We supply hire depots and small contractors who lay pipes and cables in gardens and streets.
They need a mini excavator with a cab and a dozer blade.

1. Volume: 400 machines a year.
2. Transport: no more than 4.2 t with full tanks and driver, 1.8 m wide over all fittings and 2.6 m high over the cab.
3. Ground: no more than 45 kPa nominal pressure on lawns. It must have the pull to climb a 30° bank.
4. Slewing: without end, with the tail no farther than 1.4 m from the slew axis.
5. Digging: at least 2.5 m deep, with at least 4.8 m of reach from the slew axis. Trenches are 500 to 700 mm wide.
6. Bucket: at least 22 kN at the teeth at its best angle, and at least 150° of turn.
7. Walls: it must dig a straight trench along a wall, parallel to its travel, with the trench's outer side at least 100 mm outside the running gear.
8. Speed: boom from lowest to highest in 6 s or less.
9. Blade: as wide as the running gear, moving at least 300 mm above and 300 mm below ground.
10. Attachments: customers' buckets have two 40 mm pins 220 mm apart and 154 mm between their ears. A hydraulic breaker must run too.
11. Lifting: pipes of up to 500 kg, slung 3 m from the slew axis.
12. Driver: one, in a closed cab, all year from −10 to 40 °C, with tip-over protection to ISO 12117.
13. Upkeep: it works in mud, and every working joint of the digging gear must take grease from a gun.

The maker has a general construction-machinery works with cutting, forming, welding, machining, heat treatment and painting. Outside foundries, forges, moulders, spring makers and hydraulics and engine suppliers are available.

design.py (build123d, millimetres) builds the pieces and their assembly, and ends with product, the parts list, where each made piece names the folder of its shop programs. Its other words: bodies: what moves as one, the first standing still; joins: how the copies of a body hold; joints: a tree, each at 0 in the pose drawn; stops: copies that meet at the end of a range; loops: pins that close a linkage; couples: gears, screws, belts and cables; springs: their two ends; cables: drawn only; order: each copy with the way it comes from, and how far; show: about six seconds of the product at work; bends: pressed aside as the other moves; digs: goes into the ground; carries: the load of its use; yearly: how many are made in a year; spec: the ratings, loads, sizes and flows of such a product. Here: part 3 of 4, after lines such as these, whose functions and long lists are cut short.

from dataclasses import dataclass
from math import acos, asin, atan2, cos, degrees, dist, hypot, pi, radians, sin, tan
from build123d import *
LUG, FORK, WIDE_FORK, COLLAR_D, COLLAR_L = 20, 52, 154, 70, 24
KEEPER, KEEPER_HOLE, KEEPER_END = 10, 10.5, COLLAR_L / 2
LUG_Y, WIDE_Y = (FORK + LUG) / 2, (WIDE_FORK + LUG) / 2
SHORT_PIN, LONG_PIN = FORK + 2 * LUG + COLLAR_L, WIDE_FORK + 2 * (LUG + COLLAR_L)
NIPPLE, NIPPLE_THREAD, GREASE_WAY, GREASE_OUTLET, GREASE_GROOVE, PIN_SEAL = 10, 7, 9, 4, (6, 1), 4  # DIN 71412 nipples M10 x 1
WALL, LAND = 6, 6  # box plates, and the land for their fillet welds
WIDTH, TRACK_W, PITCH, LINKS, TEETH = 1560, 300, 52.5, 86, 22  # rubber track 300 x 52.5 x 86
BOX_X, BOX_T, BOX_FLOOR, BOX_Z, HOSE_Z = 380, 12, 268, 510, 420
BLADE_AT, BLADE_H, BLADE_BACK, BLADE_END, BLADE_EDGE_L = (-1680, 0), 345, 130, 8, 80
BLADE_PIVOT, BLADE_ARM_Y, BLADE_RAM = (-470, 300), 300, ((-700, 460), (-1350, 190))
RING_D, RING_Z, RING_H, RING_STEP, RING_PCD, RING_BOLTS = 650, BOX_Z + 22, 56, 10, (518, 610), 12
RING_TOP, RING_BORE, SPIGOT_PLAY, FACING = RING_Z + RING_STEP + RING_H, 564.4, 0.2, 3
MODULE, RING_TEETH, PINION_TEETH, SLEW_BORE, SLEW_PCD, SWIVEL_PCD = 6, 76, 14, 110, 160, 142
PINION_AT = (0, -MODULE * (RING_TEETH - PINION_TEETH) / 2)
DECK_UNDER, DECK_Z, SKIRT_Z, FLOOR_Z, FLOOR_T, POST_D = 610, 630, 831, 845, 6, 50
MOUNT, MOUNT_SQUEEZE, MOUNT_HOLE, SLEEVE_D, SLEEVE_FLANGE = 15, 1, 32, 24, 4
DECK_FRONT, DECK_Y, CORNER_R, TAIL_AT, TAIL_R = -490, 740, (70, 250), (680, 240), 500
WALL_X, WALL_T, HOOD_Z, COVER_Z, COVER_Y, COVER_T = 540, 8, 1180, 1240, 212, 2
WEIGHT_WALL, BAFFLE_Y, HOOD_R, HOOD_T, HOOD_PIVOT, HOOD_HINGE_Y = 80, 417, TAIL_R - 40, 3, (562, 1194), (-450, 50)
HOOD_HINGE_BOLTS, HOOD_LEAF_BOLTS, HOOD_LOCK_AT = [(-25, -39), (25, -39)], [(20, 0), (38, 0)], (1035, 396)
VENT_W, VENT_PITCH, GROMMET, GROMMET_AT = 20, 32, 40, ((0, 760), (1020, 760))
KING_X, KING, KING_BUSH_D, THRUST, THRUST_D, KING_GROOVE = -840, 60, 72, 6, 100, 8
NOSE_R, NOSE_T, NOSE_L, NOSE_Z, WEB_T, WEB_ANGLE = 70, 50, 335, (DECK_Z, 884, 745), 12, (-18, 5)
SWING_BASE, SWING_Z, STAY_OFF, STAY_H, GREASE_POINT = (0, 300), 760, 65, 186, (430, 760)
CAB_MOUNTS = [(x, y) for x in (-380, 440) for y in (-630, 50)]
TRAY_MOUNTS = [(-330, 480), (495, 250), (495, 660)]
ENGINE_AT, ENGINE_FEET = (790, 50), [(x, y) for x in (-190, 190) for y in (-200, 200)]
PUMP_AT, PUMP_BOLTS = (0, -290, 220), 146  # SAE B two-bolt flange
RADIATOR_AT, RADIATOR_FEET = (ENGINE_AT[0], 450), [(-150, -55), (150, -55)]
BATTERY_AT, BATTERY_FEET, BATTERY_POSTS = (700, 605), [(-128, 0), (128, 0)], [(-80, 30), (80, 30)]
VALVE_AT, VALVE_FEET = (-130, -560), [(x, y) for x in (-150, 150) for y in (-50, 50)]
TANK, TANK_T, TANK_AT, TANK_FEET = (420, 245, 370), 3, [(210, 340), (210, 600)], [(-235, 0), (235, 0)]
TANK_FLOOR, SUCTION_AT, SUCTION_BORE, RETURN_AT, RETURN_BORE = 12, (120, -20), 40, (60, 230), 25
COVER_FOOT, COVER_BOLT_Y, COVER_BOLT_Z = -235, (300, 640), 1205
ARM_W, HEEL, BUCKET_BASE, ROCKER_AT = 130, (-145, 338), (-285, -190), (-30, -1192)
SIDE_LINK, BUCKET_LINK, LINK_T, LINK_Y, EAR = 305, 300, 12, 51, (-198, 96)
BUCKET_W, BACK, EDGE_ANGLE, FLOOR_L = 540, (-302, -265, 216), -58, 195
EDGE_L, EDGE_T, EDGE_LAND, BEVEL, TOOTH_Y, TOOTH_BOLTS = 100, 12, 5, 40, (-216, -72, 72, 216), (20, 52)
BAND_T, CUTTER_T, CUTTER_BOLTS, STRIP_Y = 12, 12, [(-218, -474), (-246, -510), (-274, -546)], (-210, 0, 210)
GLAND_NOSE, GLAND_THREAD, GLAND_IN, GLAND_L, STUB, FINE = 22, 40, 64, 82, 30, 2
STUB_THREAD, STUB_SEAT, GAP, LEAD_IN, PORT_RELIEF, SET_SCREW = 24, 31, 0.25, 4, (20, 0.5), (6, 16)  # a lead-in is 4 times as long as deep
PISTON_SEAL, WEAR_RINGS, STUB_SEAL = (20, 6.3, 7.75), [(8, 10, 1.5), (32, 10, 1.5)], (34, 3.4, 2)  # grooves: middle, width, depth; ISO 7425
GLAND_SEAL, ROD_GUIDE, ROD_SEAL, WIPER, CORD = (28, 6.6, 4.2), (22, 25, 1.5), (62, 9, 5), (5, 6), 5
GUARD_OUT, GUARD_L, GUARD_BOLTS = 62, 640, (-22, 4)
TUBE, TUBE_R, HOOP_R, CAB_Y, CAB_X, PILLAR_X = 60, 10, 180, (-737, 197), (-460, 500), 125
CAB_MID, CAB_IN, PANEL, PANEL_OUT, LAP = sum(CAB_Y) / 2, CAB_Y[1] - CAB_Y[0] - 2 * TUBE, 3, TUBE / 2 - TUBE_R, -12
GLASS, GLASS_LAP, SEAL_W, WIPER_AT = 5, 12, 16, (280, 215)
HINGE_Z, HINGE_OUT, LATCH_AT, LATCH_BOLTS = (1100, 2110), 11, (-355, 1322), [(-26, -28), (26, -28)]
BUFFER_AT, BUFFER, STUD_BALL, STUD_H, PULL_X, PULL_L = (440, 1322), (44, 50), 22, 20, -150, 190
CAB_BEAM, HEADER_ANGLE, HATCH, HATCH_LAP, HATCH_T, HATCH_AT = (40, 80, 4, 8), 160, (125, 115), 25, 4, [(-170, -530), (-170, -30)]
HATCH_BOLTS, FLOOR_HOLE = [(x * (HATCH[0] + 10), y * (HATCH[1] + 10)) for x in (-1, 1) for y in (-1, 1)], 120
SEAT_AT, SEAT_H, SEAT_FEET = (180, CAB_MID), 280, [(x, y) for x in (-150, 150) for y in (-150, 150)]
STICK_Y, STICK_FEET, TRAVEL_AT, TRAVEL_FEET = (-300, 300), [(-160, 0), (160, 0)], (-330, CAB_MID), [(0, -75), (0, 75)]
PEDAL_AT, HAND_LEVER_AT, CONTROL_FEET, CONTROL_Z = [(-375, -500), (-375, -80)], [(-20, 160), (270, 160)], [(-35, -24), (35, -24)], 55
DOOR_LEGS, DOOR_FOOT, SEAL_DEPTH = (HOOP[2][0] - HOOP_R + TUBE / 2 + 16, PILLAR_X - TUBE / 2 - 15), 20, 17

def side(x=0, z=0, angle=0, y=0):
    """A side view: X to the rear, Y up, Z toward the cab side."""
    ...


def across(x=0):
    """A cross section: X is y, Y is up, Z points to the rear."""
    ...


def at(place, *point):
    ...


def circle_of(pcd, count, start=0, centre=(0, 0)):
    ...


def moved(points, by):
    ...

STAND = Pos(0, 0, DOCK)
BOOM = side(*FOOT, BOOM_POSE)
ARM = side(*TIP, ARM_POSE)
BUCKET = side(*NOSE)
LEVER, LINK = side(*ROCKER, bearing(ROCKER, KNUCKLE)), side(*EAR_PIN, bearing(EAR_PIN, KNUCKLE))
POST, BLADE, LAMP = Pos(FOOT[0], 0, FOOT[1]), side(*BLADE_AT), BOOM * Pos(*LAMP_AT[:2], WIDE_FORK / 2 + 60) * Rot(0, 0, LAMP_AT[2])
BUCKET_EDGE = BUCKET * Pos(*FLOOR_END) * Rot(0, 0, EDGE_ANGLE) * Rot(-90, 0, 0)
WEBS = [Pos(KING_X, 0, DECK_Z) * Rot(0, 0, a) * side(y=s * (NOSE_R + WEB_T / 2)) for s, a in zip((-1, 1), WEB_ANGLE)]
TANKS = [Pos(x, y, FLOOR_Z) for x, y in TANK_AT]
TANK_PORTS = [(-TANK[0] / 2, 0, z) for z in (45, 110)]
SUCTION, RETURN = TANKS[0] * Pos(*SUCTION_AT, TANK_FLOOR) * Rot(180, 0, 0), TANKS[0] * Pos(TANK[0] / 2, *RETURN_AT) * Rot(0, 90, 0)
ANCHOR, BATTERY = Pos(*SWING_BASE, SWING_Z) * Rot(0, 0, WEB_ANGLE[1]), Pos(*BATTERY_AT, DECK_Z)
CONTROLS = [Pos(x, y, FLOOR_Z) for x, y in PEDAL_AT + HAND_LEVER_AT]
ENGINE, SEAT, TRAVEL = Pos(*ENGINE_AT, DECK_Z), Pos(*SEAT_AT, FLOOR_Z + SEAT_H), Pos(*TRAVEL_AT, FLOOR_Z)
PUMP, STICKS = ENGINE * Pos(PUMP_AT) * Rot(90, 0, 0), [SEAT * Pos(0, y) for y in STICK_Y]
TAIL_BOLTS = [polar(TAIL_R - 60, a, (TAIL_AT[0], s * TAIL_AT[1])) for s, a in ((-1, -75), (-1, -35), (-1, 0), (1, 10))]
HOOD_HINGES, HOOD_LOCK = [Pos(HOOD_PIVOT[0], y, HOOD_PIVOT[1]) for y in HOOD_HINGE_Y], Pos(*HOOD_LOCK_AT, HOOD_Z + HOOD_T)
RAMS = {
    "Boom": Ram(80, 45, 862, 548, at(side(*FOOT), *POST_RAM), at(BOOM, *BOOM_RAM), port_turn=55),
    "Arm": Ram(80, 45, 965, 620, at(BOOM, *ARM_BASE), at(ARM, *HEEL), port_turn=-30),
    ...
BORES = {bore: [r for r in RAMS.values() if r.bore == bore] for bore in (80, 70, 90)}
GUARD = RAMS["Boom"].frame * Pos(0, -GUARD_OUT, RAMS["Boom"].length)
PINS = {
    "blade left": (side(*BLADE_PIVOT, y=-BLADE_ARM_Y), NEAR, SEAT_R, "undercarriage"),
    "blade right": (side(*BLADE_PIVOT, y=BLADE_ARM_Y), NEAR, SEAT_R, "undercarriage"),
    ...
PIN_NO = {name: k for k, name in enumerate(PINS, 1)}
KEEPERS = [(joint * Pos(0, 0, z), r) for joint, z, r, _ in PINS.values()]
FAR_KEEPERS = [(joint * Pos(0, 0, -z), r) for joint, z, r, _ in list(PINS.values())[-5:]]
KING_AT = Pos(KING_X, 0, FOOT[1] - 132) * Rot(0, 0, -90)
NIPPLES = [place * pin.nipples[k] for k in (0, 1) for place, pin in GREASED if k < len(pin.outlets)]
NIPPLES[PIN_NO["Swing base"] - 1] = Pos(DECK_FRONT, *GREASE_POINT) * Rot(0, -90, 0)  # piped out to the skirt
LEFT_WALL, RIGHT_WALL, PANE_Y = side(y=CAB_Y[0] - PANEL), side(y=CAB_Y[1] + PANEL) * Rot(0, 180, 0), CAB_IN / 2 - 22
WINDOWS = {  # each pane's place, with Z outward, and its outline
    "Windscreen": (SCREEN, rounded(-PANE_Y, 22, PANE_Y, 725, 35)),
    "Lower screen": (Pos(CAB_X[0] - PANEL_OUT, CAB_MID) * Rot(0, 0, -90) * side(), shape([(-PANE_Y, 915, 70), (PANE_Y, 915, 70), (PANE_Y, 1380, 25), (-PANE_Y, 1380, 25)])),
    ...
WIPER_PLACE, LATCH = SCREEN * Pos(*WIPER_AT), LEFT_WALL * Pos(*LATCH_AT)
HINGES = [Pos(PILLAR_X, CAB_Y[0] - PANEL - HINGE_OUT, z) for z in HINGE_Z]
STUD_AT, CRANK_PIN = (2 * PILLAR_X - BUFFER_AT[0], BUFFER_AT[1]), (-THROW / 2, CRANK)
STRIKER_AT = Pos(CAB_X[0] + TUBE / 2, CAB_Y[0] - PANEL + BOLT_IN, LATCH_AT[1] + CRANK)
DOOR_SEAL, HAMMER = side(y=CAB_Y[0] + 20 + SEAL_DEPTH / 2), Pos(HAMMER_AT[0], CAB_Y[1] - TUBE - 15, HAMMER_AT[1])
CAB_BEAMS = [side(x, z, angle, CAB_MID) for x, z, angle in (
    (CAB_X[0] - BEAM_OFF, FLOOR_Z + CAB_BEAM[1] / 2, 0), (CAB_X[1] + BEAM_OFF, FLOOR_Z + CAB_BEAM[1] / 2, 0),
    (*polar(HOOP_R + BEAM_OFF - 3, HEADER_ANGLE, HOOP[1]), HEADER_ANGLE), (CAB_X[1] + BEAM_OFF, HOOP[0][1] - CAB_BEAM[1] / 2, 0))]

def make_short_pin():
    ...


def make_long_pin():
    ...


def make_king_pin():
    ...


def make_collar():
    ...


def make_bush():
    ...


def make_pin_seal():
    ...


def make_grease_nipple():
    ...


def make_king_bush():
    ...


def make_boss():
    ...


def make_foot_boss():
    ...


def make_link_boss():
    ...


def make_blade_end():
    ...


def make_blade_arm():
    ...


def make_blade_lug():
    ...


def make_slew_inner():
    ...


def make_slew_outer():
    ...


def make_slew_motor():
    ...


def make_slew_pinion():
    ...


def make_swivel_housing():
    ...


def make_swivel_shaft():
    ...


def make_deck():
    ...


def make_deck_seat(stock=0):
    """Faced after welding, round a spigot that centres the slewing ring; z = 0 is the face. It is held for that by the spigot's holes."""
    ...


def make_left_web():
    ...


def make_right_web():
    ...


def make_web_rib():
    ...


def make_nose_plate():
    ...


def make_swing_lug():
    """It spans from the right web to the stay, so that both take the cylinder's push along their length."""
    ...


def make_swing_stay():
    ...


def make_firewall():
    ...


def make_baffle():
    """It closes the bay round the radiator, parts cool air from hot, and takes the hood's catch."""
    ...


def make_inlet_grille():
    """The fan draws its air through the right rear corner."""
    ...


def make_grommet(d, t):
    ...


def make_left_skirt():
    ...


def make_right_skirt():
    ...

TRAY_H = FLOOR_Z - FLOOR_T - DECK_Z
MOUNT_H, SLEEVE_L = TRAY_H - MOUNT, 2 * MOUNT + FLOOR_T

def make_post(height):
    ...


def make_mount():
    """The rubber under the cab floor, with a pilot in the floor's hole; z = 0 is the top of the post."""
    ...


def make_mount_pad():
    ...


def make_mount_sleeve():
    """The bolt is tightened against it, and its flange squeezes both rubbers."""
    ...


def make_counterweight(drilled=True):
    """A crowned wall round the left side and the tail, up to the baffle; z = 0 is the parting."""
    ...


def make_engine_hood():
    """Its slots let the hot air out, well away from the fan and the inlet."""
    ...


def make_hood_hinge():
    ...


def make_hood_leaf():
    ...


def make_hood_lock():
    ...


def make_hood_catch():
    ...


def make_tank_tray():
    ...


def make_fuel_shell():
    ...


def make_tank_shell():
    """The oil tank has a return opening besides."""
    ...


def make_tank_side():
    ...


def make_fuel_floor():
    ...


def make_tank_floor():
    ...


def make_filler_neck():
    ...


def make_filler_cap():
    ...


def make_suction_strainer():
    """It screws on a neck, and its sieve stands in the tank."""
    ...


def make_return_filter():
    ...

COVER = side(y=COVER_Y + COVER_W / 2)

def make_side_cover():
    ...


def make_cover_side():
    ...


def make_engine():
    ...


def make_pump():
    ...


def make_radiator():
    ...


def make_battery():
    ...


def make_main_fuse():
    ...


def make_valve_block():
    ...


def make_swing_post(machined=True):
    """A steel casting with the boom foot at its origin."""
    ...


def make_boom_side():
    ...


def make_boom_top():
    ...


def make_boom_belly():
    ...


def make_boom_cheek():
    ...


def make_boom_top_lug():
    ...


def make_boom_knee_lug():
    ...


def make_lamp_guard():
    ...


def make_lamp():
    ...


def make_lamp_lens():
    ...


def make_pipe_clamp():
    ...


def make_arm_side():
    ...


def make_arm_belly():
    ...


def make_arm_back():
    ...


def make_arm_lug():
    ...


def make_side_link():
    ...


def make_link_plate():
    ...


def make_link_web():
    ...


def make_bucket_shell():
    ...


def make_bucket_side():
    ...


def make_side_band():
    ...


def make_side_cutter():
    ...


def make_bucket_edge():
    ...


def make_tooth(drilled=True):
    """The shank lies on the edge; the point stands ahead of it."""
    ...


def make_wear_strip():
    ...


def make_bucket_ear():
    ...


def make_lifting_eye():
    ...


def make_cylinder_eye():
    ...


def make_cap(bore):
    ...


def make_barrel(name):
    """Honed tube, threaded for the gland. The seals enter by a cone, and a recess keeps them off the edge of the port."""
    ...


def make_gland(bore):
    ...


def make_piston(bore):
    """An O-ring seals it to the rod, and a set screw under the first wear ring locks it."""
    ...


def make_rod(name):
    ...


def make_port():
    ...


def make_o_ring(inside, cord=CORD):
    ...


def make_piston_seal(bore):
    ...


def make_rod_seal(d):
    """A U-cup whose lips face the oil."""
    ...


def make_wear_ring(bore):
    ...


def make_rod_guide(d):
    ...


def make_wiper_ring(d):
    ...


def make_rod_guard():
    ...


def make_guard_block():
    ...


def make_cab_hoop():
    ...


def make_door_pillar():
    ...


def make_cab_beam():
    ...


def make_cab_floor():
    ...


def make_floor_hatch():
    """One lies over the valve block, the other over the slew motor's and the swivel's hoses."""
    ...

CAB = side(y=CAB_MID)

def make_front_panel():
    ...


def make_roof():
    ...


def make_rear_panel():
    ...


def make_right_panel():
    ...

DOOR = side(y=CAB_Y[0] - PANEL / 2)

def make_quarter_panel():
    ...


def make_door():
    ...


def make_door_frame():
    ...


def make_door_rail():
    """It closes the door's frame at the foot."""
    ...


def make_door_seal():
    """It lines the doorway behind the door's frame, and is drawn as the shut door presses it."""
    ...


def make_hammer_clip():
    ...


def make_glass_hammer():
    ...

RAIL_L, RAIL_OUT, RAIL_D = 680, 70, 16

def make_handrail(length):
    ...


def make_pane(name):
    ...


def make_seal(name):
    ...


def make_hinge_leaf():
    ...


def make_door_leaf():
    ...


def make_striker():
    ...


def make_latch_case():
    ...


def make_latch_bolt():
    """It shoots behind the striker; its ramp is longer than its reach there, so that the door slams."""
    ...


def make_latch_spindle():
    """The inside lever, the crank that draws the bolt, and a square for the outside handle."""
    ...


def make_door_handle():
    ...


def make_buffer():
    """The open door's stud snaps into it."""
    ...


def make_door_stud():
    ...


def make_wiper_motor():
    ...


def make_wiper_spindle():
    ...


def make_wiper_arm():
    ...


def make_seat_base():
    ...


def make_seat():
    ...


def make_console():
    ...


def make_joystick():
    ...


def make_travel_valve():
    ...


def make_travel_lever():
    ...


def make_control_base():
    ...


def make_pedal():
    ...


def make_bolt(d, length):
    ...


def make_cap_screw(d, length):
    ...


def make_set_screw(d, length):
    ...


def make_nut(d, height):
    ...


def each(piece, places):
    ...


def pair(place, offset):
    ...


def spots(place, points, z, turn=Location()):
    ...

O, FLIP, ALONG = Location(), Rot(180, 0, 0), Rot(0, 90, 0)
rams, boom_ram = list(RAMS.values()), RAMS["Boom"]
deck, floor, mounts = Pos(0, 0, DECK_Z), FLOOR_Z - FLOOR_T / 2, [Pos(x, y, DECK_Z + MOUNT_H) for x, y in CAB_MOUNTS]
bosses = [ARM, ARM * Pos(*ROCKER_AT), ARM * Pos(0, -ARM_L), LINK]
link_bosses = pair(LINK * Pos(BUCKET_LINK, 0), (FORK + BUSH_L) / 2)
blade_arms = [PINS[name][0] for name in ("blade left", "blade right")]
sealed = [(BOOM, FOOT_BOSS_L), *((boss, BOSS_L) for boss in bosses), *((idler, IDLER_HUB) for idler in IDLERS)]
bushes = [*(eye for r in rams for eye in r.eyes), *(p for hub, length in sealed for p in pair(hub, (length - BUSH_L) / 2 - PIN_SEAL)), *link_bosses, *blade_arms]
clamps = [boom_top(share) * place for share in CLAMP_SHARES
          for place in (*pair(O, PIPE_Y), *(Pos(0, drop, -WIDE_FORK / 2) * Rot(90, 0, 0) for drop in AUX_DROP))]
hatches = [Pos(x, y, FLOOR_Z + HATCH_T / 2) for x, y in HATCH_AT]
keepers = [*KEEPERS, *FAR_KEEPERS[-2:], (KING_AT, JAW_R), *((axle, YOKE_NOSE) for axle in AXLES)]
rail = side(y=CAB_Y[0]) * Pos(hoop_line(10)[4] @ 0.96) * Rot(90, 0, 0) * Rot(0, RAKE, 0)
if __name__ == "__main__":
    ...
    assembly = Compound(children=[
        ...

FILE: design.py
        *each(make_blade_end(), pair(BLADE, (WIDTH - BLADE_END) / 2)),  # Blade end

        *each(make_blade_arm(), blade_arms),  # Blade arm
        *each(make_blade_lug(), pair(side(*BLADE_RAM[1]), LUG_Y)),  # Blade lug
        STAND * Pos(0, 0, RING_Z) * make_slew_inner(),  # Slew inner ring-1
        STAND * Pos(0, 0, RING_Z) * make_slew_outer(),  # Slew outer ring-1
        *each(make_cap_screw(16, 60), spots(O, circle_of(RING_PCD[0], RING_BOLTS), RING_Z + RING_H - 17)),  # Inner ring screw
        *each(make_bolt(16, 60), spots(deck, circle_of(RING_PCD[1], RING_BOLTS, 15), 0)),  # Outer ring bolt
        STAND * Pos(0, 0, BOX_Z) * make_swivel_housing(),  # Swivel housing-1
        STAND * Pos(0, 0, BOX_Z) * make_swivel_shaft(),  # Swivel shaft-1
        *each(make_bolt(12, 25), spots(O, circle_of(SWIVEL_PCD, 4, 45), BOX_Z + 12)),  # Swivel bolt
        STAND * deck * Pos(*PINION_AT) * make_slew_motor(),  # Slew motor-1
        STAND * deck * Pos(*PINION_AT) * Rot(0, 0, -90) * make_slew_pinion(),  # Slew pinion-1
        *each(make_bolt(12, 30), spots(deck, circle_of(SLEW_PCD, 6, centre=PINION_AT), 15)),  # Slew motor bolt
        STAND * Pos(0, 0, (DECK_UNDER + DECK_Z) / 2) * make_deck(),  # Deck-1
        STAND * Pos(0, 0, RING_TOP) * make_deck_seat(),  # Deck seat-1
        STAND * WEBS[0] * make_left_web(),  # Left web-1
        STAND * WEBS[1] * make_right_web(),  # Right web-1
        STAND * WEBS[0] * Pos(0, NOSE_Z[2] + 15 - DECK_Z, WEB_T / 2) * Rot(90, 0, 0) * make_web_rib(),  # Web rib-1
        *each(make_nose_plate(), [Pos(KING_X, 0, z + NOSE_T / 2) for z in NOSE_Z]),  # Nose plate

        *each(make_king_bush(), [Pos(KING_X, 0, z + NOSE_T) for z in NOSE_Z[:2]] + [Pos(KING_X, 0, NOSE_Z[2]) * FLIP]),  # King bush
        *each(make_swing_lug(), pair(ANCHOR, LUG_Y)),  # Swing lug
        STAND * ANCHOR * side(0, DECK_Z - SWING_Z, y=STAY_OFF + WEB_T / 2) * make_swing_stay(),  # Swing stay-1
        STAND * across(WALL_X + WALL_T / 2) * make_firewall(),  # Firewall-1
        STAND * side(y=BAFFLE_Y + WALL_T / 2) * make_baffle(),  # Baffle-1
        STAND * Pos(*TAIL_AT, (DECK_Z + HOOD_Z) / 2) * make_inlet_grille(),  # Inlet grille-1
        *each(make_grommet(GROMMET, WALL_T), [across(WALL_X + WALL_T / 2) * Pos(GROMMET_AT[0]), side(*GROMMET_AT[1], y=BAFFLE_Y + WALL_T / 2)]),  # Grommet
        STAND * Pos(0, 0, (DECK_Z + SKIRT_Z) / 2) * make_left_skirt(),  # Left skirt-1
        STAND * Pos(0, 0, (DECK_Z + SKIRT_Z) / 2) * make_right_skirt(),  # Right skirt-1
        *each(make_post(MOUNT_H), spots(deck, CAB_MOUNTS, 0)),  # Mount post
        *each(make_post(TRAY_H), spots(deck, TRAY_MOUNTS, 0)),  # Tray post
        *each(make_mount(), mounts),  # Mount
        *each(make_mount_pad(), mounts),  # Mount pad
        *each(make_mount_sleeve(), mounts),  # Mount sleeve

        *each(make_bolt(16, 70), [mount * Pos(0, 0, SLEEVE_L + SLEEVE_FLANGE) for mount in mounts]),  # Mount bolt
        *each(make_bolt(16, 35), spots(O, TRAY_MOUNTS, FLOOR_Z)),  # Tray bolt
        STAND * Pos(0, 0, (DECK_Z + HOOD_Z) / 2) * make_counterweight(),  # Counterweight-1
        *each(make_bolt(20, 55), spots(O, TAIL_BOLTS, DECK_UNDER, FLIP)),  # Counterweight bolt
        STAND * ENGINE * make_engine(),  # Engine-1
        STAND * PUMP * make_pump(),  # Pump-1
        *each(make_bolt(12, 35), spots(PUMP, circle_of(PUMP_BOLTS, 2), 15)),  # Pump bolt
        STAND * deck * Pos(*RADIATOR_AT) * make_radiator(),  # Radiator-1
        STAND * BATTERY * make_battery(),  # Battery-1
        STAND * BATTERY * Pos(BATTERY_POSTS[0]) * make_main_fuse(),  # Main fuse-1
        STAND * deck * Pos(*VALVE_AT) * make_valve_block(),  # Valve block-1
        *each(make_bolt(12, 30), spots(deck, moved(ENGINE_FEET, ENGINE_AT) + moved(RADIATOR_FEET, RADIATOR_AT) + moved(BATTERY_FEET, BATTERY_AT) + moved(VALVE_FEET, VALVE_AT), 15)),  # Deck bolt
        STAND * Pos(0, 0, HOOD_Z + HOOD_T / 2) * make_engine_hood(),  # Engine hood-1
        *each(make_hood_hinge(), HOOD_HINGES),  # Hood hinge
        *each(make_hood_leaf(), HOOD_HINGES),  # Hood leaf
        *each(make_bolt(8, 20), [Pos(WALL_X, hinge_y + y, HOOD_PIVOT[1] + z) * Rot(0, -90, 0) for hinge_y in HOOD_HINGE_Y for y, z in HOOD_HINGE_BOLTS]),  # Hood bolt
        *each(make_bolt(8, 12), [p for place in HOOD_HINGES for p in spots(place, HOOD_LEAF_BOLTS, HOOD_Z - HOOD_PIVOT[1], FLIP)]),  # Leaf bolt
        STAND * HOOD_LOCK * make_hood_lock(),  # Hood lock-1
        STAND * HOOD_LOCK * make_hood_catch(),  # Hood catch-1
        STAND * Pos(0, 0, floor) * make_tank_tray(),  # Tank tray-1
        STAND * TANKS[0] * side() * make_tank_shell(),  # Tank shell-1
        STAND * TANKS[1] * side() * make_fuel_shell(),  # Fuel shell-1
        *each(make_tank_side(), [p for tank in TANKS for p in pair(tank * side(), (TANK[1] - TANK_T) / 2)]),  # Tank side
        STAND * TANKS[0] * Pos(0, 0, TANK_FLOOR) * make_tank_floor(),  # Tank floor-1
        STAND * TANKS[1] * Pos(0, 0, TANK_FLOOR) * make_fuel_floor(),  # Fuel floor-1
        *each(make_filler_neck(), [tank * Pos(0, 0, TANK[2]) for tank in TANKS] + [SUCTION, RETURN]),  # Filler neck
        STAND * SUCTION * make_suction_strainer(),  # Suction strainer-1
        STAND * RETURN * make_return_filter(),  # Return filter-1
        *each(make_filler_cap(), [tank * Pos(0, 0, TANK[2]) for tank in TANKS]),  # Filler cap
        *each(make_bolt(8, 12), [p for tank in TANKS for p in spots(tank, TANK_FEET, TANK_T)]),  # Tank bolt
        STAND * COVER * make_side_cover(),  # Side cover-1
        STAND * side(y=DECK_Y - COVER_T / 2) * make_cover_side(),  # Cover side-1
        *each(make_bolt(8, 12), [Pos(COVER_FOOT, y, FLOOR_Z + COVER_T) for y in COVER_BOLT_Y] + [Pos(WALL_X + WALL_T + COVER_T, y, COVER_BOLT_Z) * ALONG for y in COVER_BOLT_Y]),  # Cover bolt
        STAND * POST * make_swing_post(),  # Swing post-1
        STAND * KING_AT * make_king_pin(),  # King pin-1
        *each(make_boom_side(), pair(BOOM, (WIDE_FORK - WALL) / 2)),  # Boom side
        STAND * BOOM * make_boom_top(),  # Boom top-1
        STAND * BOOM * make_boom_belly(),  # Boom belly-1
        STAND * BOOM * make_foot_boss(),  # Foot boss-1
        *each(make_boom_cheek(), pair(BOOM, WIDE_Y)),  # Boom cheek
        *each(make_boom_top_lug(), pair(BOOM, LUG_Y)),  # Boom top lug
        *each(make_boom_knee_lug(), pair(BOOM, LUG_Y)),  # Boom knee lug
        *each(make_pipe_clamp(), clamps),  # Pipe clamp
        STAND * LAMP * make_lamp_guard(),  # Lamp guard-1
        STAND * LAMP * make_lamp(),  # Work lamp-1
        STAND * LAMP * make_lamp_lens(),  # Lamp lens-1
        STAND * LAMP * Pos(80, 0) * ALONG * make_bolt(8, 20),  # Lamp bolt-1
        *each(make_arm_side(), pair(ARM, (ARM_W - WALL) / 2)),  # Arm side
        STAND * ARM * make_arm_belly(),  # Arm belly-1
        STAND * ARM * make_arm_back(),  # Arm back-1
        *each(make_arm_lug(), pair(ARM, LUG_Y)),  # Arm lug
        *each(make_boss(), bosses),  # Boss
        *each(make_side_link(), pair(LEVER, WIDE_Y)),  # Side link
        *each(make_link_plate(), pair(LINK, LINK_Y)),  # Link plate
        STAND * LINK * make_link_web(),  # Link web-1
        *each(make_link_boss(), link_bosses),  # Link boss
        STAND * BUCKET * make_bucket_shell(),  # Bucket shell-1
        *each(make_bucket_side(), pair(BUCKET, (BUCKET_W - WALL) / 2)),  # Bucket side
        *each(make_side_band(), pair(BUCKET, (BUCKET_W + BAND_T) / 2)),  # Side band
        *each(make_side_cutter(), pair(BUCKET, (BUCKET_W + CUTTER_T) / 2 + BAND_T)),  # Side cutter
        *each(make_bolt(12, 25), [p for s, turn in ((1, O), (-1, FLIP)) for p in spots(BUCKET, CUTTER_BOLTS, s * (BUCKET_W / 2 + BAND_T + CUTTER_T), turn)]),  # Cutter bolt
        STAND * BUCKET_EDGE * make_bucket_edge(),  # Bucket edge-1
        *each(make_tooth(), [BUCKET_EDGE * Pos(0, y) for y in TOOTH_Y]),  # Tooth
        *each(make_bolt(12, 35), spots(BUCKET_EDGE, [(x, y) for y in TOOTH_Y for x in TOOTH_BOLTS], 0, FLIP)),  # Tooth bolt
        *each(make_wear_strip(), [BUCKET * Pos(0, 0, y) for y in STRIP_Y]),  # Wear strip
        *each(make_bucket_ear(), pair(BUCKET, WIDE_Y)),  # Bucket ear
        STAND * BUCKET * make_lifting_eye(),  # Lifting eye-1
        *each(make_cylinder_eye(), [eye for r in rams[:4] for eye in r.eyes]),  # Cylinder eye
        *each(make_cylinder_eye(), RAMS["Blade"].eyes),  # Dark eye
        *each(make_port(), [port for r in rams[:4] for port in r.ports]),  # Port
        *each(make_port(), RAMS["Blade"].ports + [tank * Pos(p) * Rot(0, -90, 0) for tank in TANKS for p in TANK_PORTS]),  # Dark port
        STAND * RAMS["Boom"].barrel * make_barrel("Boom"),  # Boom barrel-1
        STAND * RAMS["Arm"].barrel * make_barrel("Arm"),  # Arm barrel-1
        STAND * RAMS["Swing"].barrel * make_barrel("Swing"),  # Swing barrel-1
        STAND * RAMS["Bucket"].barrel * make_barrel("Bucket"),  # Bucket barrel-1
        STAND * RAMS["Blade"].barrel * make_barrel("Blade"),  # Blade barrel-1
        STAND * RAMS["Boom"].piston * make_rod("Boom"),  # Boom rod-1
        STAND * RAMS["Arm"].piston * make_rod("Arm"),  # Arm rod-1
        STAND * RAMS["Swing"].piston * make_rod("Swing"),  # Swing rod-1
        STAND * RAMS["Bucket"].piston * make_rod("Bucket"),  # Bucket rod-1
        STAND * RAMS["Blade"].piston * make_rod("Blade"),  # Blade rod-1
        *each(make_cap(80), [r.barrel for r in BORES[80]]),  # Cap 80
        *each(make_cap(70), [r.barrel for r in BORES[70]]),  # Cap 70
        *each(make_cap(90), [r.barrel for r in BORES[90]]),  # Cap 90
        *each(make_gland(80), [r.gland for r in BORES[80]]),  # Gland 80
        *each(make_gland(70), [r.gland for r in BORES[70]]),  # Gland 70
        *each(make_gland(90), [r.gland for r in BORES[90]]),  # Gland 90
        *each(make_piston(80), [r.piston for r in BORES[80]]),  # Piston 80
        *each(make_piston(70), [r.piston for r in BORES[70]]),  # Piston 70
        *each(make_piston(90), [r.piston for r in BORES[90]]),  # Piston 90
        *each(make_piston_seal(80), [r.piston * Pos(0, 0, PISTON_SEAL[0]) for r in BORES[80]]),  # Piston seal 80
        *each(make_piston_seal(70), [r.piston * Pos(0, 0, PISTON_SEAL[0]) for r in BORES[70]]),  # Piston seal 70
        *each(make_piston_seal(90), [r.piston * Pos(0, 0, PISTON_SEAL[0]) for r in BORES[90]]),  # Piston seal 90
        *each(make_wear_ring(80), [r.piston * Pos(0, 0, z) for r in BORES[80] for z, _, _ in WEAR_RINGS]),  # Wear ring 80
        *each(make_wear_ring(70), [r.piston * Pos(0, 0, z) for r in BORES[70] for z, _, _ in WEAR_RINGS]),  # Wear ring 70
        *each(make_wear_ring(90), [r.piston * Pos(0, 0, z) for r in BORES[90] for z, _, _ in WEAR_RINGS]),  # Wear ring 90
        *each(make_o_ring(STUB, CORD / 2), [r.piston * Pos(0, 0, STUB_SEAL[0]) for r in rams]),  # Stub seal
        *each(make_set_screw(*SET_SCREW), [r.piston * Pos(0, STUB / 2 + SET_SCREW[1], WEAR_RINGS[0][0]) * Rot(-90, 0, 0) for r in rams]),  # Piston screw
        *each(make_o_ring(71), [r.gland * Pos(0, 0, GLAND_SEAL[0]) for r in BORES[80]]),  # Bore seal 80
        *each(make_o_ring(61), [r.gland * Pos(0, 0, GLAND_SEAL[0]) for r in BORES[70]]),  # Bore seal 70
        *each(make_o_ring(81), [r.gland * Pos(0, 0, GLAND_SEAL[0]) for r in BORES[90]]),  # Bore seal 90
        *each(make_rod_guide(45), [r.gland * Pos(0, 0, ROD_GUIDE[0]) for r in rams if r.rod == 45]),  # Rod guide 45
        *each(make_rod_seal(45), [r.gland * Pos(0, 0, ROD_SEAL[0]) for r in rams if r.rod == 45]),  # Rod seal 45
        *each(make_rod_guide(40), [r.gland * Pos(0, 0, ROD_GUIDE[0]) for r in rams if r.rod == 40]),  # Rod guide 40
        *each(make_rod_seal(40), [r.gland * Pos(0, 0, ROD_SEAL[0]) for r in rams if r.rod == 40]),  # Rod seal 40
        *each(make_wiper_ring(45), [r.gland * Pos(0, 0, GLAND_L) for r in rams if r.rod == 45]),  # Rod wiper 45
        *each(make_wiper_ring(40), [r.gland * Pos(0, 0, GLAND_L) for r in rams if r.rod == 40]),  # Rod wiper 40
        STAND * GUARD * make_rod_guard(),  # Rod guard-1
        STAND * GUARD * make_guard_block(),  # Guard block-1
        *each(make_bolt(8, 16), [GUARD * Pos(0, 0, z) * Rot(90, 0, 0) for z in GUARD_BOLTS]),  # Guard bolt
        *each(make_bush(), bushes),  # Bush
        *each(make_pin_seal(), [p for hub, length in sealed for p in pair(hub, (length - PIN_SEAL) / 2)]),  # Pin seal
        *each(make_grease_nipple(), NIPPLES),  # Grease nipple
        *each(make_short_pin(), [place for place, _ in KEEPERS[:11]]),  # Short pin
        *each(make_long_pin(), [place for place, _ in KEEPERS[11:]]),  # Long pin
        *each(make_collar(), [place for place, _ in KEEPERS[:5]]),  # Dark collar
        *each(make_collar(), [place for place, _ in KEEPERS[5:9] + KEEPERS[12:] + FAR_KEEPERS]),  # Collar
        *each(make_bolt(KEEPER, 50), [place * Pos(0, r) * Rot(-90, 0, 0) for place, r in keepers]),  # Keeper bolt
        STAND * Pos(0, 0, floor) * make_cab_floor(),  # Cab floor-1
        *each(make_floor_hatch(), hatches),  # Floor hatch
        STAND * Pos(*SEAT_AT, floor) * make_grommet(FLOOR_HOLE, FLOOR_T),  # Floor grommet-1
        *each(make_cab_hoop(), pair(CAB, (CAB_IN + TUBE) / 2)),  # Cab hoop

        *each(make_cab_beam(), CAB_BEAMS),  # Cab beam
        STAND * Pos(PILLAR_X, CAB_Y[0] + TUBE / 2, FLOOR_Z) * make_door_pillar(),  # Door pillar-1
        STAND * CAB * make_front_panel(),  # Front panel-1
        STAND * CAB * make_roof(),  # Roof-1
        STAND * CAB * make_rear_panel(),  # Rear panel-1
        STAND * side(y=CAB_Y[1] + PANEL / 2) * make_right_panel(),  # Right panel-1
        STAND * DOOR * make_quarter_panel(),  # Quarter panel-1
        STAND * rail * make_handrail(RAIL_L),  # Handrail-1
        STAND * DOOR * make_door(),  # Door-1
        STAND * side(y=CAB_Y[0] + 10) * make_door_frame(),  # Door frame-1
        STAND * Pos(0, CAB_Y[0] + 10, FLOOR_Z + DOOR_FOOT) * across(sum(DOOR_LEGS) / 2) * make_door_rail(),  # Door rail-1
        STAND * DOOR_SEAL * make_door_seal(),  # Door seal-1
        STAND * HAMMER * make_hammer_clip(),  # Hammer clip-1
        STAND * HAMMER * make_glass_hammer(),  # Glass hammer-1
        STAND * Pos(PULL_X, CAB_Y[0], LATCH_AT[1]) * make_handrail(PULL_L),  # Door pull-1
        *each(make_hinge_leaf(), HINGES),  # Hinge leaf
        *each(make_door_leaf(), HINGES),  # Door leaf
        STAND * LATCH * make_latch_case(),  # Latch case-1
        STAND * LATCH * make_latch_bolt(),  # Latch bolt-1
        STAND * LATCH * make_latch_spindle(),  # Latch spindle-1
        STAND * STRIKER_AT * make_striker(),  # Striker-1
        STAND * LATCH * make_door_handle(),  # Door handle-1

        *each(make_bolt(8, 20), spots(LATCH, LATCH_BOLTS, 0)),  # Latch screw
        STAND * LEFT_WALL * Pos(*BUFFER_AT) * make_buffer(),  # Door buffer-1
        STAND * LEFT_WALL * Pos(*STUD_AT) * make_door_stud(),  # Door stud-1
        *each(make_bolt(8, 16), spots(LEFT_WALL, [BUFFER_AT, STUD_AT], -PANEL, FLIP)),  # Buffer bolt
        STAND * WINDOWS["Windscreen"][0] * make_pane("Windscreen"),  # Windscreen-1
        STAND * WINDOWS["Windscreen"][0] * make_seal("Windscreen"),  # Windscreen seal-1
        STAND * WINDOWS["Lower screen"][0] * make_pane("Lower screen"),  # Lower screen-1
        STAND * WINDOWS["Lower screen"][0] * make_seal("Lower screen"),  # Lower screen seal-1
        STAND * WINDOWS["Door pane"][0] * make_pane("Door pane"),  # Door pane-1
        STAND * WINDOWS["Door pane"][0] * make_seal("Door pane"),  # Door pane seal-1
        STAND * WINDOWS["Kick pane"][0] * make_pane("Kick pane"),  # Kick pane-1
        STAND * WINDOWS["Kick pane"][0] * make_seal("Kick pane"),  # Kick pane seal-1
        STAND * WINDOWS["Quarter pane"][0] * make_pane("Quarter pane"),  # Quarter pane-1
        STAND * WINDOWS["Quarter pane"][0] * make_seal("Quarter pane"),  # Quarter pane seal-1
        STAND * WINDOWS["Side pane"][0] * make_pane("Side pane"),  # Side pane-1
        STAND * WINDOWS["Side pane"][0] * make_seal("Side pane"),  # Side pane seal-1
        STAND * WINDOWS["Rear pane"][0] * make_pane("Rear pane"),  # Rear pane-1
        STAND * WINDOWS["Rear pane"][0] * make_seal("Rear pane"),  # Rear pane seal-1
        STAND * WIPER_PLACE * make_wiper_motor(),  # Wiper motor-1
        STAND * WIPER_PLACE * make_wiper_spindle(),  # Wiper spindle-1
        STAND * WIPER_PLACE * Pos(0, 0, GLASS) * make_nut(16, 8),  # Wiper nut-1
        STAND * WIPER_PLACE * Rot(0, 0, -8) * make_wiper_arm(),  # Wiper arm-1
        STAND * SEAT * across() * make_seat_base(),  # Seat base-1
        STAND * SEAT * make_seat(),  # Seat-1
        *each(make_console(), STICKS),  # Console
        *each(make_joystick(), [stick * Pos(-90, 0, 196) for stick in STICKS]),  # Joystick
        STAND * TRAVEL * make_travel_valve(),  # Travel valve-1
        *each(make_travel_lever(), [TRAVEL * Pos(0, y, CONTROL_Z) for y in (-35, 35)]),  # Travel lever
        *each(make_control_base(), CONTROLS[:2]),  # Pedal valve
        *each(make_pedal(), [place * Pos(0, 0, CONTROL_Z) for place in CONTROLS[:2]]),  # Pedal
        STAND * CONTROLS[2] * make_control_base(),  # Blade valve-1
        STAND * CONTROLS[2] * Pos(0, 0, CONTROL_Z) * make_travel_lever(),  # Blade lever-1
        STAND * CONTROLS[3] * make_control_base(),  # Throttle base-1
        STAND * CONTROLS[3] * Pos(0, 0, CONTROL_Z) * make_travel_lever(),  # Throttle lever-1
        *each(make_bolt(8, 12), [p for place in CONTROLS for p in spots(place, CONTROL_FEET, 6)]),  # Control bolt
        *each(make_bolt(8, 12), [p for place in hatches for p in spots(place, HATCH_BOLTS, HATCH_T / 2)]),  # Hatch bolt
        *each(make_bolt(8, 12), spots(SEAT, SEAT_FEET, 6) + [p for stick in STICKS for p in spots(stick, STICK_FEET, 6)] + spots(TRAVEL, TRAVEL_FEET, 6)),  # Cab bolt
    ])


# The build sheet: each step also says what holds its copies, and which body they belong to

LEFT, RIGHT, UP, DOWN, FRONT, REAR = (0, -1, 0), (0, 1, 0), (0, 0, 1), (0, 0, -1), (-1, 0, 0), (1, 0, 0)
SIDES, OUT = ((1, LEFT, RIGHT), (2, RIGHT, LEFT)), (-1200, 0, 0)
bodies, joins = {"undercarriage": []}, []


def n(piece, first=1, last=None):
    return [f"{piece}-{k}" for k in range(first, (last or first) + 1)]


def listed(copies):
    return [c if c[0] == "@" or "-" in c else c + "-1" for c in ([copies] if isinstance(copies, str) else copies)]


def way(place, *direction):
    return at(place, *direction) - place.position


def put(copies, source=UP, travel=300, body=None, **held):
    copies = listed(copies)
    joins.extend([c, other, kind] for kind, others in held.items() for c in copies for other in listed(others))
    if body:
        bodies.setdefault(body, []).extend(copies)
    return {"put": copies, "path": source} if isinstance(source, list) else {"put": copies, "from": source, "travel": travel}


def fitted(body, *steps):
    placed = {c for copies in bodies.values() for c in copies}
    bodies.setdefault(body, []).extend(c for step in steps for c in step.get("put", ()) if c[0] != "@" and c not in placed)
    return list(steps)


def group(name, body, *steps):
    return {"group": name, "steps": fitted(body, *steps)}


def both(piece, travel=200, first=1, **held):
    """The left copy from the left, the right one from the right."""
    return [put(n(piece, first + k - 1), out, travel, **held) for k, out, _ in SIDES]


def bushed(first, boss):
    return both("Bush", 60, first, press=boss) + both("Pin seal", 20, first - 10, press=boss)


def wound(copies):
    return {"put": copies, "in_place": "wound"}


def greased(k, body=None):
    return put(n("Grease nipple", k), way(NIPPLES[k - 1], 0, 0, 1), 20, body)


def collars(name, *lugs):
    k, joint = PIN_NO[name], PINS[name][0]
    near = n("Dark collar", k) if k <= 5 else n("Collar", k - 5 if k <= 9 else k - 8)
    return [put(collar, way(joint, 0, 0, s), 40, weld=lug) for collar, s, lug in zip((near, n("Collar", k - 3)), (1, -1), lugs)]


def pinned(name):
    k, (joint, _, _, body) = PIN_NO[name], PINS[name]
    bolts = n("Keeper bolt", k) + n("Keeper bolt", k + 2) * (body == "side links")
    return [put(n("Short pin", k) if k <= 11 else n("Long pin", k - 11), way(joint, 0, 0, 1), SHORT_PIN + 5 if k <= 11 else LONG_PIN + 5, body),
            put(bolts, way(joint, 0, 1, 0), 55, body), *(greased(nipple, body) for nipple in [k] + [k + 9] * (k > 11))]


def inside(name, piece):
    """The cap, gland, piston or seal of that cylinder."""
    ram = RAMS[name]
    return f"{piece} {ram.bore}-{BORES[ram.bore].index(ram) + 1}"


def cylinder(name, source, travel=400):
    ram, k = RAMS[name], list(RAMS).index(name)
    out, back = way(ram.frame, 0, 0, 1), way(ram.frame, 0, 0, -1)
    eyes, ports = (n("Dark eye", 1, 2), n("Dark port", 1, 2)) if name == "Blade" else (n("Cylinder eye", 2 * k + 1, 2 * k + 2), n("Port", 2 * k + 1, 2 * k + 2))
    cap, gland, piston = (inside(name, piece) for piece in ("Cap", "Gland", "Piston"))
    same_bore, same_rod = BORES[ram.bore].index(ram) + 1, [r for r in RAMS.values() if r.rod == ram.rod].index(ram) + 1
    barrel, plunger = f"{name} barrel", f"{name} rod"
    return [group(f"{name} cylinder", barrel,
                  put(barrel), put(cap, back, 40, weld=barrel), put(eyes[0], back, 40, weld=cap), put(ports, way(ram.barrel, 1, 0, 0), 30, weld=barrel),
                  put(n("Bush", 2 * k + 1), ram.axis, 60, press=eyes[0]),
                  group(f"{name} plunger", plunger,
                        put(plunger), put(eyes[1], out, 40, weld=plunger), *([put("Guard block", way(ram.frame, 0, -1, 0), 40, weld=eyes[1])] if name == "Boom" else []),
                        put(n("Bush", 2 * k + 2), ram.axis, 60, press=eyes[1]),
                        group(f"{name} gland", barrel, put(gland), put(n(f"Rod seal {ram.rod}", same_rod), out, 40, press=gland), put(n(f"Rod wiper {ram.rod}", same_rod), out, 20, press=gland),
                              put(inside(name, "Bore seal"), back, 40, press=gland), wound(n(f"Rod guide {ram.rod}", same_rod))),
                        put(f"@{name} gland", back, ram.rod_l + 20),
                        group(f"{name} piston", plunger, put(piston), put(inside(name, "Piston seal"), back, 40, press=piston), put(n("Stub seal", k + 1), out, 20, press=piston)),
                        put(f"@{name} piston", back, 60), put(n("Piston screw", k + 1), way(ram.frame, 0, 1, 0), 40), wound(n(f"Wear ring {ram.bore}", 2 * same_bore - 1, 2 * same_bore))),
                  put(f"@{name} plunger", out, ram.tube + 20)),
            put(f"@{name} cylinder", source, travel), *pinned(f"{name} base")]


def running_gear(k, out, inward):
    where, idler = ("left", "right")[k - 1], f"Idler-{k}"
    rollers = range(4 * k - 3, 4 * k + 1)
    bodies.update({f"roller {r}": n("Roller", r) for r in rollers} | {f"{where} top roller": n("Top roller", k), f"{where} drive": n("Drive hub", k)})
    return [group(f"{where} tensioner", f"{where} yoke",
                  put(n("Idler yoke", k)), put(n("Recoil spring", k), REAR, 50), put(n("Track adjuster", k), REAR, 400, "undercarriage"),
                  put(n("Cage nut", k), FRONT, 40, "undercarriage"),
                  group(f"{where} idler", f"{where} idler", put(idler), *bushed(19 + 2 * k, idler)), put(f"@{where} idler", FRONT),
                  put(n("Idler axle", k), inward, 180), put(n("Keeper bolt", 20 + k), FRONT, 55), greased(18 + k)),
            put(f"@{where} tensioner", FRONT, 930), put(n("Adjuster bolt", k), REAR, 50),
            *(put(n("Roller shaft", r) + n("Roller", r), DOWN, 100) for r in rollers),
            put(n("Roller bolt", rollers[0], rollers[-1]), LEFT, 40), put(n("Roller bolt", rollers[0] + 8, rollers[-1] + 8), RIGHT, 40),
            put(n("Top roller shaft", k) + n("Top roller", k)), put(n("Top roller bolt", k), inward, 35),
            put(n("Travel motor", k) + n("Drive hub", k), out, 350), put(n("Drive bolt", 6 * k - 5, 6 * k), inward, 200),
            put(n("Sprocket", k), out, 150, f"{where} drive"), put(n("Sprocket bolt", 6 * k - 5, 6 * k), out, 50, f"{where} drive"),
            wound(n("Track", k))]


def glazed(name, panel):
    out = way(WINDOWS[name][0], 0, 0, 1)
    return [put(name, out, 60, glue=panel), put(f"{name} seal", out, 60, glue=panel)]


def tank(k, shell, floor, *more):
    return [group(f"tank {k}", "upper", put(shell), put(floor, DOWN, 40, weld=shell), *both("Tank side", 40, 2 * k - 1, weld=[shell, floor]),
                  put(n("Dark port", 2 * k + 1, 2 * k + 2), FRONT, 30, weld=shell), put(n("Filler neck", k), UP, 40, weld=shell), *more, put(n("Filler cap", k), UP, 40)),
            put(f"@tank {k}", UP, 450), put(n("Tank bolt", 2 * k - 1, 2 * k), UP, 20)]


def track_beam(k, out, inward):
    sides, walls = n("Beam side", 2 * k - 1, 2 * k), n("Bulkhead", 2 * k - 1, 2 * k)
    return [group(f"beam {k}", "undercarriage", put(sides[0]), put(n("Guide rail", 4 * k - 3, 4 * k - 2) + walls, RIGHT, weld=sides[0]),
                  put(sides[1], RIGHT, weld=walls), put(n("Guide rail", 4 * k - 1, 4 * k), FRONT, 350, weld=sides[1]), put(n("Beam top", k), weld=sides + walls),
                  put(n("Motor plate", k), inward, weld=n("Beam side", k + 1)), put(n("Motor guard", k), inward, weld=n("Motor plate", k)),
                  put(n("Roller bracket", k), weld=n("Beam top", k))),
            put(f"@beam {k}", out)]


def cab_mounts(first, path):
    return [put(n(piece, first, first + 1), path) for piece in ("Mount pad", "Mount sleeve", "Mount bolt")]


WALLS, WEB_PLATES, HOOPS = n("Centre wall", 1, 2), ["Left web", "Right web"], n("Cab hoop", 1, 2)
BOOM_PLATES, ARM_PLATES = ["Boom top", "Boom belly"], ["Arm belly", "Arm back"]
HAND_CONTROLS = {  # the fixed and the moving part of each
    "breaker pedal": ["Pedal valve-1", "Pedal-1"], "swing pedal": ["Pedal valve-2", "Pedal-2"],
    "blade lever": ["Blade valve-1", "Blade lever-1"], "throttle": ["Throttle base-1", "Throttle lever-1"]}
bodies.update({name: [moving] for name, (_, moving) in HAND_CONTROLS.items()} | {"hood catch": ["Hood catch-1"], "door handle": ["Latch spindle-1", "Door handle-1"]})
bodies.update({"slew pinion": ["Slew pinion-1"], "upper": ["Slew outer ring-1", "Swivel shaft-1", *n("Hood hinge", 1, 2)], "latch": ["Latch bolt-1"], "wiper": ["Wiper spindle-1"],
               "left joystick": ["Joystick-1"], "right joystick": ["Joystick-2"], "left travel lever": ["Travel lever-1"], "right travel lever": ["Travel lever-2"]})

order = fitted(
    "undercarriage",
    group("track frame", "undercarriage",
          put("Centre top"), put("Ring seat", weld="Centre top"), put("Centre drum", DOWN, weld="Centre top"),
          put("Centre wall-1", REAR, weld="Centre top"), put("Centre wall-2", FRONT, weld="Centre top"), put("Centre floor", DOWN, weld=[*WALLS, "Centre drum"]),
          *track_beam(*SIDES[0]), *track_beam(*SIDES[1]),
          put(n("Blade pivot lug", 1, 4) + n("Frame lug", 1, 2), FRONT, weld="Centre wall-2"),
          *collars("blade left", "Blade pivot lug-1"), *collars("blade right", "Blade pivot lug-3"), *collars("Blade base", "Frame lug-1")),
    put("@track frame"), *running_gear(*SIDES[0]), *running_gear(*SIDES[1]),
    group("blade", "blade",
          put("Mouldboard"), put("Blade edge", FRONT, weld="Mouldboard"), put("Blade back", REAR, weld="Mouldboard"), *both("Blade end", weld=["Mouldboard", "Blade back"]),
          put(n("Blade arm", 1, 2) + n("Blade lug", 1, 2), REAR, weld="Blade back"), *collars("Blade rod", "Blade lug-1"),
          put("Bush-27", LEFT, 60, press="Blade arm-1"), put("Bush-28", RIGHT, 60, press="Blade arm-2")),
    put("@blade", FRONT, 700), *pinned("blade left"), *pinned("blade right"), *cylinder("Blade", (-0.4, 0, 1)), *pinned("Blade rod"),
    put(["Swivel housing", "Swivel shaft"]), put(n("Swivel bolt", 1, 4), UP, 30),
    put(["Slew inner ring", "Slew outer ring"]), put(n("Inner ring screw", 1, RING_BOLTS), UP, 100))
joins += [[beam, plate_, "weld"] for beam in n("Beam side", 2, 3) for plate_ in WALLS + ["Centre top-1"]]
joins += [[housing, "Centre wall-1", "weld"] for housing in n("Motor plate", 1, 2) + n("Motor guard", 1, 2)] + [["Hood lock-1", "Engine hood-1", "weld"]]

order += fitted(
    "upper",
    group("upper frame", "upper",
          put("Deck"), put("Deck seat", DOWN, weld="Deck"), put("Nose plate-1", weld="Deck"), put(WEB_PLATES, weld=["Deck", "Nose plate-1"]),
          put("Nose plate-3", weld=WEB_PLATES), put("Nose plate-2", weld=WEB_PLATES), put("Web rib", LEFT, weld="Left web"),
          put(n("Swing lug", 1, 2), RIGHT, weld="Right web"), put("Swing stay", RIGHT, weld=["Deck", *n("Swing lug", 1, 2)]), *collars("Swing base", "Swing lug-1"),
          put(n("Mount post", 1, 4) + n("Tray post", 1, 3), weld="Deck"),
          put("Firewall", REAR, weld=["Deck", *WEB_PLATES, "Swing stay"]), put(["Left skirt", "Right skirt", "Baffle"], weld=["Deck", "Firewall"]),
          put("Inlet grille", RIGHT, weld=["Deck", "Firewall", "Baffle"]),
          put("King bush-1", [(0, 0, 55), (-200, 0, 0)], press="Nose plate-1"), put("King bush-2", UP, 60, press="Nose plate-2"),
          put("King bush-3", [(0, 0, -50), (-200, 0, 0)], press="Nose plate-3"),
          put("Grommet-1", REAR, 30, snap="Firewall"), put("Grommet-2", LEFT, 30, snap="Baffle")),
    put("@upper frame"), put("Outer ring bolt-3", [(0, 0, 65), (120, 0, 0), (0, 0, 700)]), put(n("Outer ring bolt", 1, 2) + n("Outer ring bolt", 4, RING_BOLTS), UP, 65),
    put(["Slew motor", "Slew pinion"]), put(n("Slew motor bolt", 1, 6), UP, 35),
    group("power unit", "upper", put("Engine"), put("Pump", LEFT, 60), put(n("Pump bolt", 1, 2), LEFT, 40)),
    put("Radiator", [(0, -80, 0), (0, 0, 700)]), put(n("Deck bolt", 5, 6), [(0, 0, 35), (0, -150, 0), (0, 0, 700)]), put("@power unit", [(0, -30, 0), (0, 0, 700)]),
    put(["Battery", "Valve block"], UP, 700), put(n("Deck bolt", 1, 4) + n("Deck bolt", 7, 12), UP, 35), put("Main fuse", UP, 400, clamp="Battery"),
    put("Counterweight", UP, 700), put(n("Counterweight bolt", 1, 4), DOWN, 60),
    *cylinder("Swing", [(-120, 0, 0), (0, 0, 400)]),
    put("Swing post", FRONT, 400, "post"), put("King pin", UP, 370, "post"), put("Keeper bolt-20", REAR, 55, "post"),
    put("Grease nipple-18", [(0, 0, -70), OUT], body="post"), greased(27, "post"), *pinned("Swing rod"),
    group("boom", "boom",
          put("Boom side-2"), put(BOOM_PLATES, LEFT, weld="Boom side-2"), put("Boom side-1", LEFT, weld=BOOM_PLATES), put("Foot boss", LEFT, weld=n("Boom side", 1, 2)),
          *(put(n("Boom cheek", k), out, weld=n("Boom side", k)) for k, out, _ in SIDES),
          put(n("Boom top lug", 1, 2), weld="Boom top"), put(n("Boom knee lug", 1, 2), DOWN, weld="Boom belly"), put("Lamp guard", LEFT, weld="Boom side-1"),
          put(n("Pipe clamp", 1, 2) + n("Pipe clamp", 5, 6), weld="Boom top"), put(n("Pipe clamp", 3, 4) + n("Pipe clamp", 7, 8), RIGHT, weld="Boom side-2"),
          *collars("Boom rod", "Boom knee lug-1"), *collars("Arm base", "Boom top lug-1"), *collars("tip", *n("Boom cheek", 1, 2)), *bushed(11, "Foot boss"),
          put("Work lamp", LEFT, 150), put("Lamp lens", way(LAMP, -1, 0, 0), 30, glue="Work lamp"), put("Lamp bolt", way(LAMP, 1, 0, 0), 30)),
    put("@boom"), *pinned("foot"), *cylinder("Boom", (-1, 0, -0.3)), *pinned("Boom rod"),
    put("Rod guard", way(GUARD, 0, -1, 0), 100, "Boom rod"), put(n("Guard bolt", 1, 2), way(GUARD, 0, -1, 0), 25, "Boom rod"),
    group("arm", "arm",
          put("Arm side-2"), put(ARM_PLATES, LEFT, weld="Arm side-2"), put("Arm side-1", LEFT, weld=ARM_PLATES), put(n("Boss", 1, 3), LEFT, weld=n("Arm side", 1, 2)),
          put(n("Arm lug", 1, 2), way(ARM, -0.3, 1, 0), 600, weld=ARM_PLATES), *collars("Arm rod", "Arm lug-1"), *collars("Bucket base", "Arm lug-1"),
          *(step for k in (1, 2, 3) for step in bushed(11 + 2 * k, n("Boss", k)))),
    put("@arm", FRONT), *pinned("tip"), *cylinder("Arm", UP), *pinned("Arm rod"),
    group("bucket", "bucket",
          put("Bucket shell"), put("Bucket edge", way(BUCKET_EDGE, 1, 0, 0), weld="Bucket shell"), *both("Bucket side", weld=["Bucket shell", "Bucket edge"]),
          *(put(n("Side band", k), out, weld=n("Bucket side", k)) for k, out, _ in SIDES),
          put(n("Wear strip", 1, 3), FRONT, weld="Bucket shell"), put("Lifting eye", (-1, 0, 1.7), weld="Wear strip-2"), put(n("Bucket ear", 1, 2), weld="Bucket shell"),
          *collars("nose", *n("Bucket ear", 1, 2)), *collars("ear", *n("Bucket ear", 1, 2)),
          put(n("Tooth", 1, 4), way(BUCKET_EDGE, 1, 0, 0), 120), put(n("Tooth bolt", 1, 8), way(BUCKET_EDGE, 0, 0, -1), 40),
          *both("Side cutter"), put(n("Cutter bolt", 1, 3), LEFT, 30), put(n("Cutter bolt", 4, 6), RIGHT, 30)),
    put("@bucket", (-0.5, 0, -1)), *pinned("nose"),

    group("bucket link", "bucket link",
          put("Link web"), *both("Link plate", weld="Link web"), put("Boss-4", LEFT, weld=n("Link plate", 1, 2)),
          *(put(n("Link boss", k), out, weld=n("Link plate", k)) for k, out, _ in SIDES), *bushed(19, "Boss-4"),
          *(put(n("Bush", 24 + k), out, 60, press=n("Link boss", k)) for k, out, _ in SIDES)),
    put("@bucket link"), *pinned("ear"),
    *(step for k, out, _ in SIDES for step in (
        group(f"side link {k}", "side links", put(n("Side link", k)), put(n("Collar", 3 + 5 * k, 4 + 5 * k), out, 40, weld=n("Side link", k))), put(f"@side link {k}", out))),
    *pinned("rocker"), *cylinder("Bucket", FRONT), *pinned("Bucket rod"),
    group("tanks", "upper", put("Tank tray"),
          *tank(1, "Tank shell", "Tank floor", put("Filler neck-3", DOWN, 40, weld="Tank floor"), put("Filler neck-4", REAR, 40, weld="Tank shell")),
          *tank(2, "Fuel shell", "Fuel floor"), put("Suction strainer", DOWN), put("Return filter", REAR, 40)),
    put("@tanks"), put(n("Tray bolt", 1, 3), UP, 40), put(n("Mount", 1, 4)),
    group("hood", "hood", put("Engine hood"), put(["Hood lock", "Hood catch"], UP, 60), *(put(n("Hood hinge", k) + n("Hood leaf", k), FRONT, 80) for k in (1, 2)),
          put(n("Leaf bolt", 1, 4), DOWN, 20)),
    put("@hood", [(0, -11, 0), (0, 0, 300)]), put(n("Hood bolt", 1, 4), FRONT, 25),
    group("side cover", "upper", put("Side cover"), put("Cover side", RIGHT, weld="Side cover")),
    put("@side cover", UP, 500), put(n("Cover bolt", 1, 2), UP, 20), put(n("Cover bolt", 3, 4), REAR, 20),
